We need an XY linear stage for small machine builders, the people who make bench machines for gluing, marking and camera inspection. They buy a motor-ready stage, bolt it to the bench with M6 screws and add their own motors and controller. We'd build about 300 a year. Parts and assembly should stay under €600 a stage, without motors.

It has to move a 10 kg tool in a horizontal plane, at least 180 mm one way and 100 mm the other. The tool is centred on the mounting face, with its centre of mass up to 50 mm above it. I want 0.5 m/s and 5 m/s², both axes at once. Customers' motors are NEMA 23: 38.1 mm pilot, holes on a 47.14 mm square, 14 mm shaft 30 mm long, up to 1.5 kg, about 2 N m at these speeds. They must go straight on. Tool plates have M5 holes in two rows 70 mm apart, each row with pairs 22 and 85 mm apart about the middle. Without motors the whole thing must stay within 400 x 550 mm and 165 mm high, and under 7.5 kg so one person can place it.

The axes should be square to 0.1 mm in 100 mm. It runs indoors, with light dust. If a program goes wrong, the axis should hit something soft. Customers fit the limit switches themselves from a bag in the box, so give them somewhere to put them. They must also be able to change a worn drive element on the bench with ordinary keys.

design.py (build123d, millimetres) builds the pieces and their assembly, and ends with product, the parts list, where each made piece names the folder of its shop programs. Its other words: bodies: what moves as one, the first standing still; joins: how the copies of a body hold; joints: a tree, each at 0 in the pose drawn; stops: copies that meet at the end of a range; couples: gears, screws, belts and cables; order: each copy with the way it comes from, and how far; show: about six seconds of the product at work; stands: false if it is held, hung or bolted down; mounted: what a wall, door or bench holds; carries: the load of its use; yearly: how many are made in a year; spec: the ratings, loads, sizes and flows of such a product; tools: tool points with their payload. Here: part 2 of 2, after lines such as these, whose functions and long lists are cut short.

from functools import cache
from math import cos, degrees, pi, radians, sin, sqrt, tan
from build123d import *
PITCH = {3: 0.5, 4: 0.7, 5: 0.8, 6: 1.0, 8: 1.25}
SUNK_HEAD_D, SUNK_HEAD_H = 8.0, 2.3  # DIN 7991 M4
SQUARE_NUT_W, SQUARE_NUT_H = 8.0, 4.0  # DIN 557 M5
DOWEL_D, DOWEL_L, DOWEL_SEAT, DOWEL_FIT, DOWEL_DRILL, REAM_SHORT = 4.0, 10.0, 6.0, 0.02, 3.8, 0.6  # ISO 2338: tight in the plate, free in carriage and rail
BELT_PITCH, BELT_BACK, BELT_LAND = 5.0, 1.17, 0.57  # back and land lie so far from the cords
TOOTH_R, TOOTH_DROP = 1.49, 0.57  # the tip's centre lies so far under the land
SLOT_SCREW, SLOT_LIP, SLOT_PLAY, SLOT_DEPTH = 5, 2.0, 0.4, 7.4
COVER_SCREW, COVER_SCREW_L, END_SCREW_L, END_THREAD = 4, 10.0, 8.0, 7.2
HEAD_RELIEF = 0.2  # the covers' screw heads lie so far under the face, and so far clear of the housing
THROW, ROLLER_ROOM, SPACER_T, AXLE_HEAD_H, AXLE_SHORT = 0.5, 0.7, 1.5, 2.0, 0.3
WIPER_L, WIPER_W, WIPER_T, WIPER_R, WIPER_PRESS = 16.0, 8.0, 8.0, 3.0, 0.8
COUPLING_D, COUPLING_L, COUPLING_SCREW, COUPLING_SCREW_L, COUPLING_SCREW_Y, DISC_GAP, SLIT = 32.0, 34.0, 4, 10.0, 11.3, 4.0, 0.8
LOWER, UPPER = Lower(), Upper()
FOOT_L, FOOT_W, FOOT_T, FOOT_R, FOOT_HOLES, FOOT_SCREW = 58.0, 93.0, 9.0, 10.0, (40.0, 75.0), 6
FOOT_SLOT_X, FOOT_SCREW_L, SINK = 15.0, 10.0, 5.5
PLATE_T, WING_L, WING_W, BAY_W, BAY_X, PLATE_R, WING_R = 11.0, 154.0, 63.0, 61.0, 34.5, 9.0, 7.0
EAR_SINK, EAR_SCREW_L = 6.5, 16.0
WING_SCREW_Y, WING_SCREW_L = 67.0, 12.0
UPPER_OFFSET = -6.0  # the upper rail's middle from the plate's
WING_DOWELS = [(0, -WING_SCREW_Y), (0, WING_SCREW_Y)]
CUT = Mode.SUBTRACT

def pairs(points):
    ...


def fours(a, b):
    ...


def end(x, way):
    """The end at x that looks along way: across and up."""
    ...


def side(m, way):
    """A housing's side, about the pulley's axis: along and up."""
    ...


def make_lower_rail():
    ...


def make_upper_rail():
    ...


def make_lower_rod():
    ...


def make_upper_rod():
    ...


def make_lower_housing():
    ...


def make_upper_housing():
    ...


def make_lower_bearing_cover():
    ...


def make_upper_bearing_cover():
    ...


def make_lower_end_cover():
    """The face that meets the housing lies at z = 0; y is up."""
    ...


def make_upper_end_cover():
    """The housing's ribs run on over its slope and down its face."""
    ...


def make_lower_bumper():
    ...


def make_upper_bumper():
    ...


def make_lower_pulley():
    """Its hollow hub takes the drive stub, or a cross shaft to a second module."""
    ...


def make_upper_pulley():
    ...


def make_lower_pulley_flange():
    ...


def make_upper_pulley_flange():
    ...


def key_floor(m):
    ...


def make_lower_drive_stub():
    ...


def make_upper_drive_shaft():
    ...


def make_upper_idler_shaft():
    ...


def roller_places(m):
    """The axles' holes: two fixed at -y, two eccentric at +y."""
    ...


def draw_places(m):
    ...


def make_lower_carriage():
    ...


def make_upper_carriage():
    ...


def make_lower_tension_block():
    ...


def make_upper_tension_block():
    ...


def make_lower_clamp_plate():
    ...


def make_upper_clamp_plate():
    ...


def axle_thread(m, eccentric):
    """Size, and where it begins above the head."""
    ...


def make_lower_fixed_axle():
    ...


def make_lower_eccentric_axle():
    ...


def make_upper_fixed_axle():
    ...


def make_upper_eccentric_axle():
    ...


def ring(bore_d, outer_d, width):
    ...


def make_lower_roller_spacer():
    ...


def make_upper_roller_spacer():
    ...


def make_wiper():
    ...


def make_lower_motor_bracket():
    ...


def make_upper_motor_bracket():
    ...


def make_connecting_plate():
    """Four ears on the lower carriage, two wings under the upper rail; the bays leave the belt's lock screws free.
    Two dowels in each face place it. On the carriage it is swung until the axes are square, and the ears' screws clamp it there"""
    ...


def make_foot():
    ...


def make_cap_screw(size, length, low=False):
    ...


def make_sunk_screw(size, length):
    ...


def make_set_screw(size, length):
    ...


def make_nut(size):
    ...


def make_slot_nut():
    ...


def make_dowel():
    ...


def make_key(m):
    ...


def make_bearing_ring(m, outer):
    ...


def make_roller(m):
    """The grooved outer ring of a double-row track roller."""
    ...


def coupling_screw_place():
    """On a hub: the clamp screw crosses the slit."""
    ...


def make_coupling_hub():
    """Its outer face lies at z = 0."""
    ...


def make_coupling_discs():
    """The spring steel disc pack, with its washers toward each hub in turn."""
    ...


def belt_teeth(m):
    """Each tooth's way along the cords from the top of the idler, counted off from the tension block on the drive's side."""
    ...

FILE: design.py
def on_belt(m, way):
    """The place on the cords at that way: x along the belt, y out of the loop."""
    wrap = pi * m.pitch_r
    half, way = divmod(way, m.centres + wrap)
    straight, angle = min(way, m.centres), degrees(max(way - m.centres, 0) / m.pitch_r)
    return Rot(0, 0, 180 * half) * Pos(straight - m.centres / 2, 0) * Rot(0, 0, -angle) * Pos(0, m.pitch_r)


def make_belt(m):
    with BuildPart() as part:
        with BuildSketch():
            SlotCenterToCenter(m.centres, 2 * (m.pitch_r + BELT_BACK))
            SlotCenterToCenter(m.centres, 2 * (m.pitch_r - BELT_LAND), mode=CUT)
            with Locations([on_belt(m, way) * Pos(0, -BELT_LAND - TOOTH_DROP) for way in belt_teeth(m)]):
                Circle(TOOTH_R)
        extrude(amount=m.belt_w / 2, both=True)
    return part.part


# ---------------------------------------------------------------- where the copies stand

FLIP, HALF_TURN = Rot(180, 0, 0), Rot(0, 0, 180)


class Places:
    """The places of a module's copies. Of each pair, the one at the drive's end comes first."""

    def __init__(self, m, frame):
        self.m, self.frame = m, frame
        self.rods = [frame * Pos(0, way * m.rod_y, m.rod_z) * Rot(0, 90, 0) for way in (-1, 1)]
        self.housings = [frame * about * Pos(m.rail_l / 2, 0, 0) for about in (Rot(0, 0, 0), HALF_TURN)]
        self.port_screws = [h * Location(end(m.wall, 1)) * Pos(y, z) for h in self.housings for y, z in m.ports]
        self.bumpers = [h * Location(end(0, -1)) * Pos(y, z) for h in self.housings for y, z in pairs([(m.bumper_y, m.bumper_z)])]
        self.end_covers = [h * Location(end(m.housing_l, 1)) for h in self.housings]
        self.end_screws = [e * Pos(y, z, m.end_t - (COVER_SCREW if m is LOWER else 0)) for e in self.end_covers for y, z in pairs(m.end_screws)]

        # Covers in the order: drive end -y, drive end +y, idler end -y, idler end +y
        self.covers = [h * Location(side(m, way * flip)) for h, flip in zip(self.housings, (1, -1)) for way in (-1, 1)]
        self.cover_screws = [c * Pos(x, y, -m.dish_depth if m is LOWER else -HEAD_RELIEF) for c in self.covers for x, y in m.cover_screws]
        self.bearings = [c * Pos(0, 0, -m.bearing_depth - m.bearing[2]) for c in self.covers]
        self.flanges = [c * Pos(0, 0, (m.pulley_w - m.width) / 2) for c in self.covers]

        # The pulleys are turned so that their grooves meet the belt's teeth
        self.belt = frame * Location(Plane.XZ) * Pos(0, m.axis_z)
        tooth, step = belt_teeth(m)[0], 360 / m.teeth
        turns = [90 - degrees((tooth - m.centres) / m.pitch_r), -90 - degrees((tooth - 2 * m.centres - pi * m.pitch_r) / m.pitch_r)]
        self.pulleys = [self.belt * Pos(way * m.centres / 2, 0) * Rot(0, 0, angle % step) for way, angle in zip((1, -1), turns)]

        self.bracket = self.covers[0]
        self.bracket_screws = [self.bracket * Pos(x, y, m.base_t) for x, y in fours(m.side_holes / 2, m.side_holes / 2)]
        self.discs = self.bracket * Pos(0, 0, m.coupling_at + COUPLING_L / 2) * Rot(0, 0, m.coupling_turn)
        self.hubs = [self.discs * about * Pos(0, 0, COUPLING_L / 2) for about in (Rot(0, 180, 0), HALF_TURN)]
        self.hub_screws = [hub * coupling_screw_place() for hub in self.hubs]

        self.carriage = frame * Pos(m.at, 0, 0)
        self.axles = [self.carriage * Pos(x - (THROW if y > 0 else 0), y, m.roller_z) for x, y in roller_places(m)]
        self.spacers = [a * Pos(0, 0, m.roller_w) for a in self.axles]
        self.nuts = [self.carriage * Pos(x, y, m.carriage_top - m.nut_well[1]) for x, y in roller_places(m)[2:]]
        halves = [self.carriage, self.carriage * HALF_TURN]
        self.wipers = [c * Pos(0, m.wiper_y, m.rod_z - WIPER_T / 2) for c in halves]
        self.blocks = [c * Pos(m.carriage_l / 2, 0, 0) for c in halves]
        self.clamps = [b * Pos(0, 0, m.belt_top) for b in self.blocks]
        self.draw_screws = [b * Location(end(-m.setback, 1)) * Pos(y, z) for b in self.blocks for y, z in draw_places(m)]
        self.middle_screws = [b * Location(end(-m.middle_seat, 1)) * Pos(0, m.middle_z) for b in self.blocks]
        self.lock_screws = [b * Pos(-m.lock_x, way * m.lock_y, m.lock_seat) for b in self.blocks for way in (-1, 1)]

    def way(self, x, y, z):
        """A direction of the module in the product's frame."""
        return [round(v) for v in (self.frame * Pos(x, y, z)).position - self.frame.position]


lo = Places(LOWER, Pos(0, 0, FOOT_T) * Rot(0, 0, 90))
plate_place = lo.carriage * Pos(0, 0, LOWER.carriage_top)
up = Places(UPPER, plate_place * Rot(0, 0, -90) * Pos(UPPER_OFFSET, 0, PLATE_T))
foot_places = [lo.frame * Pos(way * (LOWER.rail_l - FOOT_L) / 2, 0, -FOOT_T) for way in (1, -1)]
foot_bolts = [foot * Pos(x, y) for foot in foot_places for x, y in fours(FOOT_SLOT_X, LOWER.slot_y)]
wing_bolts = [plate_place * Pos(x, y) for x, y in fours(UPPER.slot_y, WING_SCREW_Y)]
dowel_places = [plate_place * Pos(x, y, z) for places, z in ((LOWER.dowels, DOWEL_SEAT - DOWEL_L), (WING_DOWELS, PLATE_T - DOWEL_SEAT)) for x, y in places]
pulley_lock_place = lo.pulleys[0] * Location(end(key_floor(LOWER) + LOWER.key[1] + LOWER.lock_screw[1], 1))


if __name__ == "__main__":
    lower_rod, lower_housing, lower_cover, lower_end, lower_bumper = make_lower_rod(), make_lower_housing(), make_lower_bearing_cover(), make_lower_end_cover(), make_lower_bumper()
    upper_rod, upper_housing, upper_cover, upper_end, upper_bumper = make_upper_rod(), make_upper_housing(), make_upper_bearing_cover(), make_upper_end_cover(), make_upper_bumper()
    lower_pulley, lower_flange, lower_block, lower_clamp = make_lower_pulley(), make_lower_pulley_flange(), make_lower_tension_block(), make_lower_clamp_plate()
    upper_pulley, upper_flange, upper_block, upper_clamp = make_upper_pulley(), make_upper_pulley_flange(), make_upper_tension_block(), make_upper_clamp_plate()
    lower_fixed, lower_eccentric, lower_spacer = make_lower_fixed_axle(), make_lower_eccentric_axle(), make_lower_roller_spacer()
    upper_fixed, upper_eccentric, upper_spacer = make_upper_fixed_axle(), make_upper_eccentric_axle(), make_upper_roller_spacer()
    foot, wiper, slot_nut, upper_key = make_foot(), make_wiper(), make_slot_nut(), make_key(UPPER)
    lower_inner, lower_outer, lower_roller, lower_hub = make_bearing_ring(LOWER, False), make_bearing_ring(LOWER, True), make_roller(LOWER), make_coupling_hub()
    upper_inner, upper_outer, upper_roller, upper_hub = make_bearing_ring(UPPER, False), make_bearing_ring(UPPER, True), make_roller(UPPER), make_coupling_hub()
    lower_race, upper_race = (ring(m.axle_d, m.roller_ring_d, m.roller_w) for m in (LOWER, UPPER))
    sunk_screw, coupling_screw, dowel = make_sunk_screw(COVER_SCREW, COVER_SCREW_L), make_cap_screw(COUPLING_SCREW, COUPLING_SCREW_L), make_dowel()
    cover_screw, end_screw = make_cap_screw(COVER_SCREW, COVER_SCREW_L), make_cap_screw(COVER_SCREW, END_SCREW_L)

    assembly = Compound(children=[
        lo.frame * make_lower_rail(),  # Lower rail-1
        *[p * lower_rod for p in lo.rods],  # Lower rod
        *[p * foot for p in foot_places],  # Foot
        *[p * Pos(0, 0, SINK) * FLIP * make_cap_screw(SLOT_SCREW, FOOT_SCREW_L) for p in foot_bolts],  # Foot screw
        *[p * Pos(0, 0, FOOT_T + SLOT_LIP) * slot_nut for p in foot_bolts],  # Lower slot nut
        *[p * lower_housing for p in lo.housings],  # Lower housing
        *[p * make_cap_screw(LOWER.port_screw, LOWER.port_screw_l) for p in lo.port_screws],  # Lower housing screw
        *[p * lower_bumper for p in lo.bumpers],  # Lower bumper
        *[p * lower_cover for p in lo.covers],  # Lower bearing cover
        *[p * cover_screw for p in lo.cover_screws],  # Lower cover screw
        *[p * lower_end for p in lo.end_covers],  # Lower end cover
        *[p * end_screw for p in lo.end_screws],  # Lower end screw
        *[p * lower_outer for p in lo.bearings],  # Lower bearing outer ring
        *[p * lower_inner for p in lo.bearings],  # Lower bearing inner ring
        *[p * lower_pulley for p in lo.pulleys],  # Lower pulley
        *[p * lower_flange for p in lo.flanges],  # Lower pulley flange
        lo.pulleys[0] * make_lower_drive_stub(),  # Lower drive stub-1
        lo.pulleys[0] * make_key(LOWER),  # Lower key-1
        pulley_lock_place * make_set_screw(*LOWER.lock_screw),  # Pulley set screw-1
        lo.belt * make_belt(LOWER),  # Lower belt-1
        lo.bracket * make_lower_motor_bracket(),  # Lower motor bracket-1
        *[p * make_cap_screw(LOWER.side_screw, LOWER.bracket_screw_l, low=True) for p in lo.bracket_screws],  # Lower bracket screw
        *[p * lower_hub for p in lo.hubs],  # Lower coupling hub
        lo.discs * make_coupling_discs(),  # Lower coupling discs-1
        *[p * coupling_screw for p in lo.hub_screws],  # Lower coupling screw
        lo.carriage * make_lower_carriage(),  # Lower carriage-1
        *[p * lower_fixed for p in lo.axles[:2]],  # Lower fixed axle
        *[p * lower_eccentric for p in lo.axles[2:]],  # Lower eccentric axle
        *[p * make_nut(LOWER.stud) for p in lo.nuts],  # Lower axle nut
        *[p * lower_race for p in lo.axles],  # Lower roller inner ring
        *[p * lower_roller for p in lo.axles],  # Lower roller
        *[p * lower_spacer for p in lo.spacers],  # Lower roller spacer
        *[p * lower_block for p in lo.blocks],  # Lower tension block
        *[p * lower_clamp for p in lo.clamps],  # Lower clamp plate
        *[p * make_cap_screw(LOWER.draw_screw, LOWER.draw_screw_l) for p in lo.draw_screws],  # Lower draw screw
        *[p * make_cap_screw(LOWER.draw_screw, LOWER.middle_screw_l) for p in lo.middle_screws],  # Lower middle screw
        *[p * make_cap_screw(LOWER.lock, LOWER.lock_l) for p in lo.lock_screws],  # Lower lock screw
        *[p * wiper for p in lo.wipers + up.wipers],  # Wiper
        plate_place * make_connecting_plate(),  # Connecting plate-1
        *[p * dowel for p in dowel_places],  # Dowel
        *[plate_place * Pos(x, y, PLATE_T - EAR_SINK) * make_cap_screw(LOWER.load_screw, EAR_SCREW_L) for x, y in fours(*LOWER.load_holes[0])],  # Ear screw
        *[p * Pos(0, 0, SINK) * FLIP * make_cap_screw(SLOT_SCREW, WING_SCREW_L) for p in wing_bolts],  # Wing screw
        *[p * Pos(0, 0, PLATE_T + SLOT_LIP) * slot_nut for p in wing_bolts],  # Upper slot nut
        up.frame * make_upper_rail(),  # Upper rail-1
        *[p * upper_rod for p in up.rods],  # Upper rod
        *[p * upper_housing for p in up.housings],  # Upper housing
        *[p * make_cap_screw(UPPER.port_screw, UPPER.port_screw_l) for p in up.port_screws],  # Upper housing screw
        *[p * upper_bumper for p in up.bumpers],  # Upper bumper
        *[p * upper_cover for p in up.covers],  # Upper bearing cover
        *[p * sunk_screw for p in up.cover_screws],  # Upper cover screw
        *[p * upper_end for p in up.end_covers],  # Upper end cover
        *[p * end_screw for p in up.end_screws],  # Upper end screw
        *[p * upper_outer for p in up.bearings],  # Upper bearing outer ring
        *[p * upper_inner for p in up.bearings],  # Upper bearing inner ring
        *[p * upper_pulley for p in up.pulleys],  # Upper pulley
        *[p * upper_flange for p in up.flanges],  # Upper pulley flange
        up.pulleys[0] * make_upper_drive_shaft(),  # Upper drive shaft-1
        up.pulleys[1] * FLIP * make_upper_idler_shaft(),  # Upper idler shaft-1
        *[p * upper_key for p in up.pulleys],  # Upper key
        up.belt * make_belt(UPPER),  # Upper belt-1
        up.bracket * make_upper_motor_bracket(),  # Upper motor bracket-1
        *[p * make_cap_screw(UPPER.side_screw, UPPER.bracket_screw_l) for p in up.bracket_screws],  # Upper bracket screw
        *[p * upper_hub for p in up.hubs],  # Upper coupling hub
        up.discs * make_coupling_discs(),  # Upper coupling discs-1
        *[p * coupling_screw for p in up.hub_screws],  # Upper coupling screw
        up.carriage * make_upper_carriage(),  # Upper carriage-1
        *[p * upper_fixed for p in up.axles[:2]],  # Upper fixed axle
        *[p * upper_eccentric for p in up.axles[2:]],  # Upper eccentric axle
        *[p * make_nut(UPPER.stud) for p in up.nuts],  # Upper axle nut
        *[p * upper_race for p in up.axles],  # Upper roller inner ring
        *[p * upper_roller for p in up.axles],  # Upper roller
        *[p * upper_spacer for p in up.spacers],  # Upper roller spacer
        *[p * upper_block for p in up.blocks],  # Upper tension block
        *[p * upper_clamp for p in up.clamps],  # Upper clamp plate
        *[p * make_cap_screw(UPPER.draw_screw, UPPER.draw_screw_l) for p in up.draw_screws],  # Upper draw screw
        *[p * make_cap_screw(UPPER.draw_screw, UPPER.middle_screw_l) for p in up.middle_screws],  # Upper middle screw
        *[p * make_cap_screw(UPPER.lock, UPPER.lock_l) for p in up.lock_screws],  # Upper lock screw
    ])


# ---------------------------------------------------------------- the product

BLACK, CHAMPAGNE, RED, GREEN, BLUE = "#1b1c24 anodised aluminium", "#b9ad9f anodised aluminium", "#a81c2e anodised aluminium", "#2f7d66 anodised aluminium", "#4db8f0 rubber"
ALUMINIUM, STAINLESS, ALLOY_STEEL = "aluminium 6061-T6", "stainless steel 303", "alloy steel 42CrMo4"


def named(m, piece, *numbers):
    """Copies of one of a module's pieces."""
    return [f"{m.name} {piece}-{n}" for n in numbers]


def first(m, piece, count):
    return named(m, piece, *range(1, count + 1))


def made(name, material, finish, **more):
    return {name: {"folder": name.lower().replace(" ", "_"), "material": material, "finish": finish, **more}}


def cap(size, length):
    return {"bought": f"ISO4762 M{size}x{length:g}", "finish": "stainless steel"}


def thread(size, start, stop, male=False):
    return {"male": male, "d": size, "pitch": PITCH[size], "from": list(start), "to": list(stop)}


def module_pieces(m):
    n, (bore_d, outer_d, width) = m.name, m.bearing
    bearing = {"bought": "ball bearing 6904-2RS 20 x 37 x 9" if m is LOWER else "BEARING 6901", "material": "bearing steel 100Cr6", "finish": "steel"}
    roller = {"bought": f"grooved track roller ball bearing {m.roller_type}, {m.axle_d} x {m.roller_d:g} x {m.roller_w:g} for a {m.rod_d:g} mm rod, sealed", "material": "bearing steel 100Cr6", "finish": "steel"}
    coupling = f"disc coupling {COUPLING_D:g} x {COUPLING_L:g}, clamp hubs, bores 14 and 14, rated 4 N m"
    clamp_thread = thread(COUPLING_SCREW, *[(coupling_screw_place() * Pos(0, 0, -z)).position for z in (COUPLING_SCREW - 1 + SLIT / 2, COUPLING_SCREW_L + 1)])
    return {
        **made(f"{n} rail", "aluminium 6063-T6", CHAMPAGNE, set=True),  # its lips are rolled shut once the rods lie in them
        **made(f"{n} rod", "hardened shaft steel", "chrome"),  # cut from bar that is sold hardened, ground and chromed
        **made(f"{n} housing", ALUMINIUM, BLACK),
        **made(f"{n} bearing cover", ALUMINIUM, BLACK),
        **made(f"{n} end cover", ALUMINIUM, BLACK),
        **made(f"{n} bumper", "silicone", BLUE),
        **made(f"{n} pulley", ALUMINIUM, RED if m is LOWER else "aluminium"),
        **made(f"{n} pulley flange", STAINLESS, "stainless steel"),
        **made(f"{n} motor bracket", ALUMINIUM, BLACK),
        **made(f"{n} carriage", ALUMINIUM, BLACK, threads=[thread(m.axle_d, (x, y, m.roller_roof), (x, y, m.carriage_top)) for x, y in roller_places(m)[:2]]),
        **made(f"{n} fixed axle", ALLOY_STEEL, "nickel", threads=[thread(m.axle_d, (0, 0, axle_thread(m, False)[1]), (0, 0, m.axle_l), male=True)]),
        **made(f"{n} eccentric axle", ALLOY_STEEL, "nickel", threads=[thread(m.stud, (THROW, 0, axle_thread(m, True)[1]), (THROW, 0, m.axle_l), male=True)]),
        **made(f"{n} roller spacer", STAINLESS, "stainless steel"),
        **made(f"{n} tension block", ALUMINIUM, BLACK),
        **made(f"{n} clamp plate", ALUMINIUM, BLACK),
        f"{n} belt": {"bought": f"timing belt HTD 5M, {m.belt_w:g} wide, polyurethane with steel cords, open length", "material": "TPU", "finish": "#30323c rubber"},
        f"{n} bearing inner ring": bearing,
        f"{n} bearing outer ring": bearing,
        f"{n} roller": roller,
        f"{n} roller inner ring": roller,
        f"{n} coupling hub": {"bought": coupling, "material": ALUMINIUM, "finish": GREEN, "threads": [clamp_thread]},
        f"{n} coupling discs": {"bought": coupling, "material": "stainless spring steel 301", "finish": "stainless steel"},
        f"{n} coupling screw": cap(COUPLING_SCREW, COUPLING_SCREW_L),
        f"{n} key": {"bought": "parallel key DIN 6885-{} A {:g} x {:g} x {:g}".format(3 if m is LOWER else 1, *m.key), "material": "steel C45", "finish": "steel"},
        f"{n} slot nut": {"bought": "square nut DIN 557 M5", "material": "mild steel S235", "finish": "zinc steel", "threads": [thread(SLOT_SCREW, (0, 0, 0), (0, 0, SQUARE_NUT_H))]},
        f"{n} axle nut": {"bought": f"ISO10511 M{m.stud}", "finish": "stainless steel"},
        f"{n} housing screw": cap(m.port_screw, m.port_screw_l),
        f"{n} cover screw": cap(COVER_SCREW, COVER_SCREW_L) if m is LOWER else {
            "bought": "countersunk socket screw DIN 7991 M4x10", "material": "stainless steel 304", "finish": "stainless steel",
            "threads": [thread(COVER_SCREW, (0, 0, -SUNK_HEAD_H), (0, 0, -COVER_SCREW_L), male=True)]},
        f"{n} end screw": cap(COVER_SCREW, END_SCREW_L),
        f"{n} bracket screw": cap(m.side_screw, m.bracket_screw_l) if m is UPPER else {
            "bought": f"low-head socket screw DIN 7984 M{m.side_screw}x{m.bracket_screw_l:g}", "material": "stainless steel 304", "finish": "stainless steel",
            "threads": [thread(m.side_screw, (0, 0, 0), (0, 0, -m.bracket_screw_l), male=True)]},
        f"{n} draw screw": cap(m.draw_screw, m.draw_screw_l),
        f"{n} middle screw": cap(m.draw_screw, m.middle_screw_l),
        f"{n} lock screw": cap(m.lock, m.lock_l),
    }


def wipers(m):
    return ["Wiper-1", "Wiper-2"] if m is LOWER else ["Wiper-3", "Wiper-4"]


def axles(m):
    return first(m, "fixed axle", 2) + first(m, "eccentric axle", 2)


def shafts(m):
    """What turns with the drive pulley and with the idler, beside bearings and flanges."""
    if m is LOWER:
        return ["Lower drive stub-1", "Lower key-1", "Pulley set screw-1"], []
    return ["Upper drive shaft-1", "Upper key-1"], ["Upper idler shaft-1", "Upper key-2"]


def coupling_parts(m):
    return first(m, "coupling hub", 2) + first(m, "coupling discs", 1)


def counted(m, counts):
    return [name for piece, count in counts.items() for name in first(m, piece, count)]


def standing_parts(m):
    return counted(m, {"rail": 1, "rod": 2, "housing": 2, "housing screw": 6, "bumper": 4, "bearing cover": 4, "cover screw": 4 * len(m.cover_angles), "end cover": 2, "end screw": 8,
                       "bearing outer ring": 4, "belt": 1, "motor bracket": 1, "bracket screw": 4, "slot nut": 8 if m is LOWER else 4})


def carriage_parts(m):
    return axles(m) + wipers(m) + counted(m, {"carriage": 1, "axle nut": 2, "roller inner ring": 4, "roller spacer": 4, "tension block": 2, "clamp plate": 2,
                                              "draw screw": 4, "middle screw": 2, "lock screw": 4})


def turning_bodies(m):
    n = m.name.lower()
    drive, idler = (named(m, "pulley", k + 1) + shafts(m)[k] + named(m, "pulley flange", 2 * k + 1, 2 * k + 2) + named(m, "bearing inner ring", 2 * k + 1, 2 * k + 2) for k in (0, 1))
    return {f"{n} drive": drive + coupling_parts(m) + first(m, "coupling screw", 2), f"{n} idler": idler, **{f"{n} roller {k}": named(m, "roller", k) for k in range(1, 5)}}


def travel(m):
    return [-m.stroke / 2 - m.at, m.stroke / 2 - m.at]


def module_joints(p, on, carried):
    m, n = p.m, p.m.name.lower()
    hinge = lambda name, body, place, axis: {"name": name, "type": "hinge", "on": body, "moves": name, "at": list(place.position), "axis": axis}
    return [{"name": f"{n} axis", "type": "slide", "on": on, "moves": carried, "at": list((p.carriage * Pos(0, 0, m.rod_z)).position), "axis": p.way(1, 0, 0), "range": travel(m)},
            *[hinge(f"{n} {role}", on, place, p.way(0, 1, 0)) for role, place in zip(("drive", "idler"), p.pulleys)],
            *[hinge(f"{n} roller {k + 1}", carried, place * Pos(0, 0, m.roller_w / 2), [0, 0, 1]) for k, place in enumerate(p.axles)]]


def module_couples(m):
    """One turn of a pulley moves the carriage 125 mm below and 75 mm above."""
    n, belt = m.name.lower(), f"{m.name} belt-1"
    return [*[{"follows": f"{n} {role}", "drive": f"{n} axis", "ratio": 360 / (m.teeth * BELT_PITCH), "between": named(m, "pulley", k) + named(m, "tension block", k), "belt": belt}
              for k, role in enumerate(("drive", "idler"), 1)],
            *[{"follows": f"{n} roller {k}", "drive": f"{n} axis", "between": named(m, "roller", k) + named(m, "rod", (k + 1) // 2), "friction": True} for k in range(1, 5)]]


def module_stops(m):
    return [{"joint": f"{m.name.lower()} axis", "at": at, "between": named(m, "carriage", 1) + named(m, "bumper", k)} for at, k in zip(travel(m), (3, 1))]


def module_joins(m):
    journals = first(m, "pulley", 2) if m is LOWER else [parts[0] for parts in shafts(m)]
    return [*[[name, f"{m.name} rail-1", "crimp"] for name in first(m, "rod", 2)],
            *[[name, f"{m.name} carriage-1", "glue"] for name in wipers(m)],
            *[[f"{m.name} bumper-{k + 1}", f"{m.name} housing-{k // 2 + 1}", "press"] for k in range(4)],
            *[[f"{m.name} bearing inner ring-{k + 1}", journals[k // 2], "press"] for k in range(4)],
            *([[pulley, journal, "press"] for pulley, journal in zip(first(m, "pulley", 2), journals)] if m is UPPER else []),
            [f"{m.name} coupling hub-1", shafts(m)[0][0], "clamp"]]


def put(copies, way, far):
    return {"put": copies, "from": way, "travel": far}


def toward(place, x=0, y=0, z=1):
    """One of a copy's own directions."""
    return [round(v, 6) for v in (place * Pos(x, y, z)).position - place.position]


def carriage_steps(p):
    m, above, below = p.m, [0, 0, 1], [0, 0, -1]
    steps = [{"put": named(m, "carriage", 1)}]
    for k, name in enumerate(axles(m), 1):
        group = f"{m.name} roller stack {k}"
        steps += [{"group": group, "steps": [{"put": [name]}, put(named(m, "roller inner ring", k) + named(m, "roller", k), above, 35), put(named(m, "roller spacer", k), above, 25)]},
                  put([f"@{group}"], below, 40)]
    return steps + [put(first(m, "axle nut", 2), above, 15), put(wipers(m), below, 20)]


def block_steps(p, k):
    """The tension block at the drive's end (1) or the idler's (2); its screws stay loose until the belt is in."""
    m, out = p.m, p.way(3 - 2 * k, 0, 0)
    return [put(named(m, "tension block", k), out, m.rail_l), put(named(m, "draw screw", 2 * k - 1, 2 * k), out, m.draw_screw_l + 10),
            put(named(m, "lock screw", 2 * k - 1, 2 * k), [0, 0, 1], 15)]


def bearing_steps(m, k, way, far):
    """A flange and its bearing, which is pressed by its inner ring."""
    return [put(named(m, "pulley flange", k), way, far), put(bearing_rings(m, k), way, far)]


def bearing_rings(m, k):
    return named(m, "bearing inner ring", k) + named(m, "bearing outer ring", k)


def rotor_steps(p, k):
    """A pulley with its shaft, flanges and both bearings, built on the bench."""
    m, near, far = p.m, p.way(0, -1, 0), p.way(0, 1, 0)
    pulley, parts, radial = named(m, "pulley", k), shafts(m)[k - 1], toward(p.pulleys[k - 1], 1, 0, 0)
    if m is UPPER:
        way, inner, outer = (far, 1, 2) if k == 1 else (near, 4, 3)
        return [{"put": parts[:1]}, put(bearing_rings(m, inner), way, 50), put(named(m, "pulley flange", inner), way, 45),
                put(parts[1:], radial, 10), put(pulley, way, 40), *bearing_steps(m, outer, way, 20)]
    core = [{"put": parts[:1]}, put(parts[1:2], radial, 10), put(pulley, far, 60), put(parts[2:], radial, 15)] if parts else [{"put": pulley}]
    return core + bearing_steps(m, 2 * k - 1, near, 55) + bearing_steps(m, 2 * k, far, 20)


def cover_steps(m, k, way):
    count = len(m.cover_angles)
    return [put(named(m, "bearing cover", k), way, 50), put(first(m, "cover screw", k * count)[-count:], way, 20)]


def housing_steps(p, k):
    """A housing and its far cover; the rotor slides into that cover from the motor's side, and the near cover shuts it in."""
    m, out, near, far = p.m, p.way(3 - 2 * k, 0, 0), p.way(0, -1, 0), p.way(0, 1, 0)
    head, rotor = f"{m.name} head {k}", f"{m.name} rotor {k}"
    return [{"group": head, "steps": [{"put": named(m, "housing", k)}, put(named(m, "bumper", 2 * k - 1, 2 * k), p.way(2 * k - 3, 0, 0), 12)]},
            put([f"@{head}"], out, 20), put(named(m, "housing screw", 3 * k - 2, 3 * k - 1, 3 * k), out, m.housing_l + 20), *cover_steps(m, 2 * k, far),
            {"group": rotor, "steps": rotor_steps(p, k)}, put([f"@{rotor}"], near, m.width + 5), *cover_steps(m, 2 * k - 1, near)]


def closing_steps(p, k):
    """The belt's end lies in the block's grooves; the clamp plate is lowered onto the belt and slid in over it."""
    m, out = p.m, p.way(3 - 2 * k, 0, 0)
    return [{"put": named(m, "clamp plate", k), "path": [[m.block_l * v for v in out], [0, 0, 25]]}, put(named(m, "middle screw", k), out, 20),
            put(named(m, "end cover", k), out, 15), put(first(m, "end screw", 4 * k)[-4:], out, 20)]


def module_steps(p):
    m, along, near = p.m, p.way(1, 0, 0), p.way(0, -1, 0)
    nuts = first(m, "slot nut", 8 if m is LOWER else 4)
    return [{"put": named(m, "rail", 1)}, put(named(m, "rod", 1), near, 20), put(named(m, "rod", 2), p.way(0, 1, 0), 20), put(nuts, along, m.rail_l),
            {"group": f"{m.name} slider", "steps": carriage_steps(p)}, put([f"@{m.name} slider"], along, m.rail_l),
            *block_steps(p, 1), *block_steps(p, 2), *housing_steps(p, 1), *housing_steps(p, 2),
            {"put": named(m, "belt", 1), "in_place": "threaded"}, *closing_steps(p, 1), *closing_steps(p, 2),
            put(named(m, "motor bracket", 1), near, 45), put(first(m, "bracket screw", 4), near, 60 if m is UPPER else 25),
            {"group": f"{m.name} coupling", "steps": [{"put": coupling_parts(m)}, *[put(named(m, "coupling screw", k), toward(place), 20) for k, place in enumerate(p.hub_screws, 1)]]},
            put([f"@{m.name} coupling"], near, 60)]


EAR_SCREWS, WING_SCREWS, FOOT_SCREWS = ([f"{name} screw-{k + 1}" for k in range(count)] for name, count in (("Ear", 4), ("Wing", 4), ("Foot", 8)))
DOWELS = [f"Dowel-{k + 1}" for k in range(len(dowel_places))]
PAYLOAD_KG = 10

product = {
    "name": "Belt-driven XY linear stage",
    "yearly": 300,
    "pieces": {
        **module_pieces(LOWER),
        **module_pieces(UPPER),
        **made("Lower drive stub", STAINLESS, "stainless steel"),
        **made("Upper drive shaft", STAINLESS, "stainless steel"),
        **made("Upper idler shaft", STAINLESS, "stainless steel"),
        **made("Connecting plate", ALUMINIUM, BLACK),
        **made("Foot", ALUMINIUM, BLACK),
        **made("Wiper", "felt", "grey felt"),
        "Pulley set screw": {"bought": "ISO4026 M{}x{:g}".format(*LOWER.lock_screw), "finish": "stainless steel"},
        "Dowel": {"bought": f"ISO2338 {DOWEL_D:g}x{DOWEL_L:g}", "finish": "stainless steel"},
        "Foot screw": cap(SLOT_SCREW, FOOT_SCREW_L),
        "Wing screw": cap(SLOT_SCREW, WING_SCREW_L),
        "Ear screw": cap(LOWER.load_screw, EAR_SCREW_L),
    },
    "bodies": {
        "base": standing_parts(LOWER) + ["Foot-1", "Foot-2"] + FOOT_SCREWS,
        "saddle": carriage_parts(LOWER) + ["Connecting plate-1"] + DOWELS + EAR_SCREWS + WING_SCREWS + standing_parts(UPPER),
        "table": carriage_parts(UPPER),
        **turning_bodies(LOWER),
        **turning_bodies(UPPER),
    },
    "joins": module_joins(LOWER) + module_joins(UPPER) + [[name, "Connecting plate-1", "press"] for name in DOWELS],
    # The stage is sold without motors, so it has no drives, cables or boards: the buyer's motors turn the two couplings.
    # With the payload at 5 m/s2 these need 1.8 N m below and 0.8 N m above. The kit's four limit switches come loose and are left off
    "joints": module_joints(lo, "base", "saddle") + module_joints(up, "saddle", "table"),
    "couples": module_couples(LOWER) + module_couples(UPPER),
    "stops": module_stops(LOWER) + module_stops(UPPER),
    "order": [
        *module_steps(lo), put(["Foot-1", "Foot-2"], [0, 0, -1], 20), put(FOOT_SCREWS, [0, 0, -1], 20),
        {"group": "upper module", "steps": [
            *module_steps(up), {"group": "pinned plate", "steps": [{"put": ["Connecting plate-1"]}, put(DOWELS[:2], [0, 0, -1], 10), put(DOWELS[2:], [0, 0, 1], 10)]},
            put(["@pinned plate"], [0, 0, -1], 20), put(WING_SCREWS, [0, 0, -1], 20)]},
        put(["@upper module"], [0, 0, 1], 40), put(EAR_SCREWS, [0, 0, 1], 80),
    ],
    "show": [
        {"move": {"lower axis": travel(LOWER)[0] + 2, "upper axis": travel(UPPER)[0] + 2}, "seconds": 0.9},
        {"move": {"upper axis": travel(UPPER)[1] - 2}, "seconds": 1.0},
        {"move": {"lower axis": travel(LOWER)[1] - 2}, "seconds": 1.4},
        {"move": {"upper axis": travel(UPPER)[0] + 2}, "seconds": 1.0},
        {"move": {"lower axis": travel(LOWER)[0] / 2, "upper axis": travel(UPPER)[1] - 2}, "seconds": 1.2},
        {"move": {"lower axis": 0, "upper axis": 0}, "seconds": 0.9},
    ],
    "tools": [{"on": "Upper carriage-1", "at": list((up.carriage * Pos(0, 0, UPPER.carriage_top)).position), "payload_kg": PAYLOAD_KG}],
    "carries": [{"on": ["Upper carriage-1"], "newtons": 9.81 * PAYLOAD_KG}],
    "stands": False,
    "mounted": ["Foot-1", "Foot-2"],
    "spec": {
        "size": [351, 490, 149.5],
        "grams": 6800,
        "mates": [["Lower motor bracket-1", "NEMA 23"], ["Upper motor bracket-1", "NEMA 23"]],
    },
}
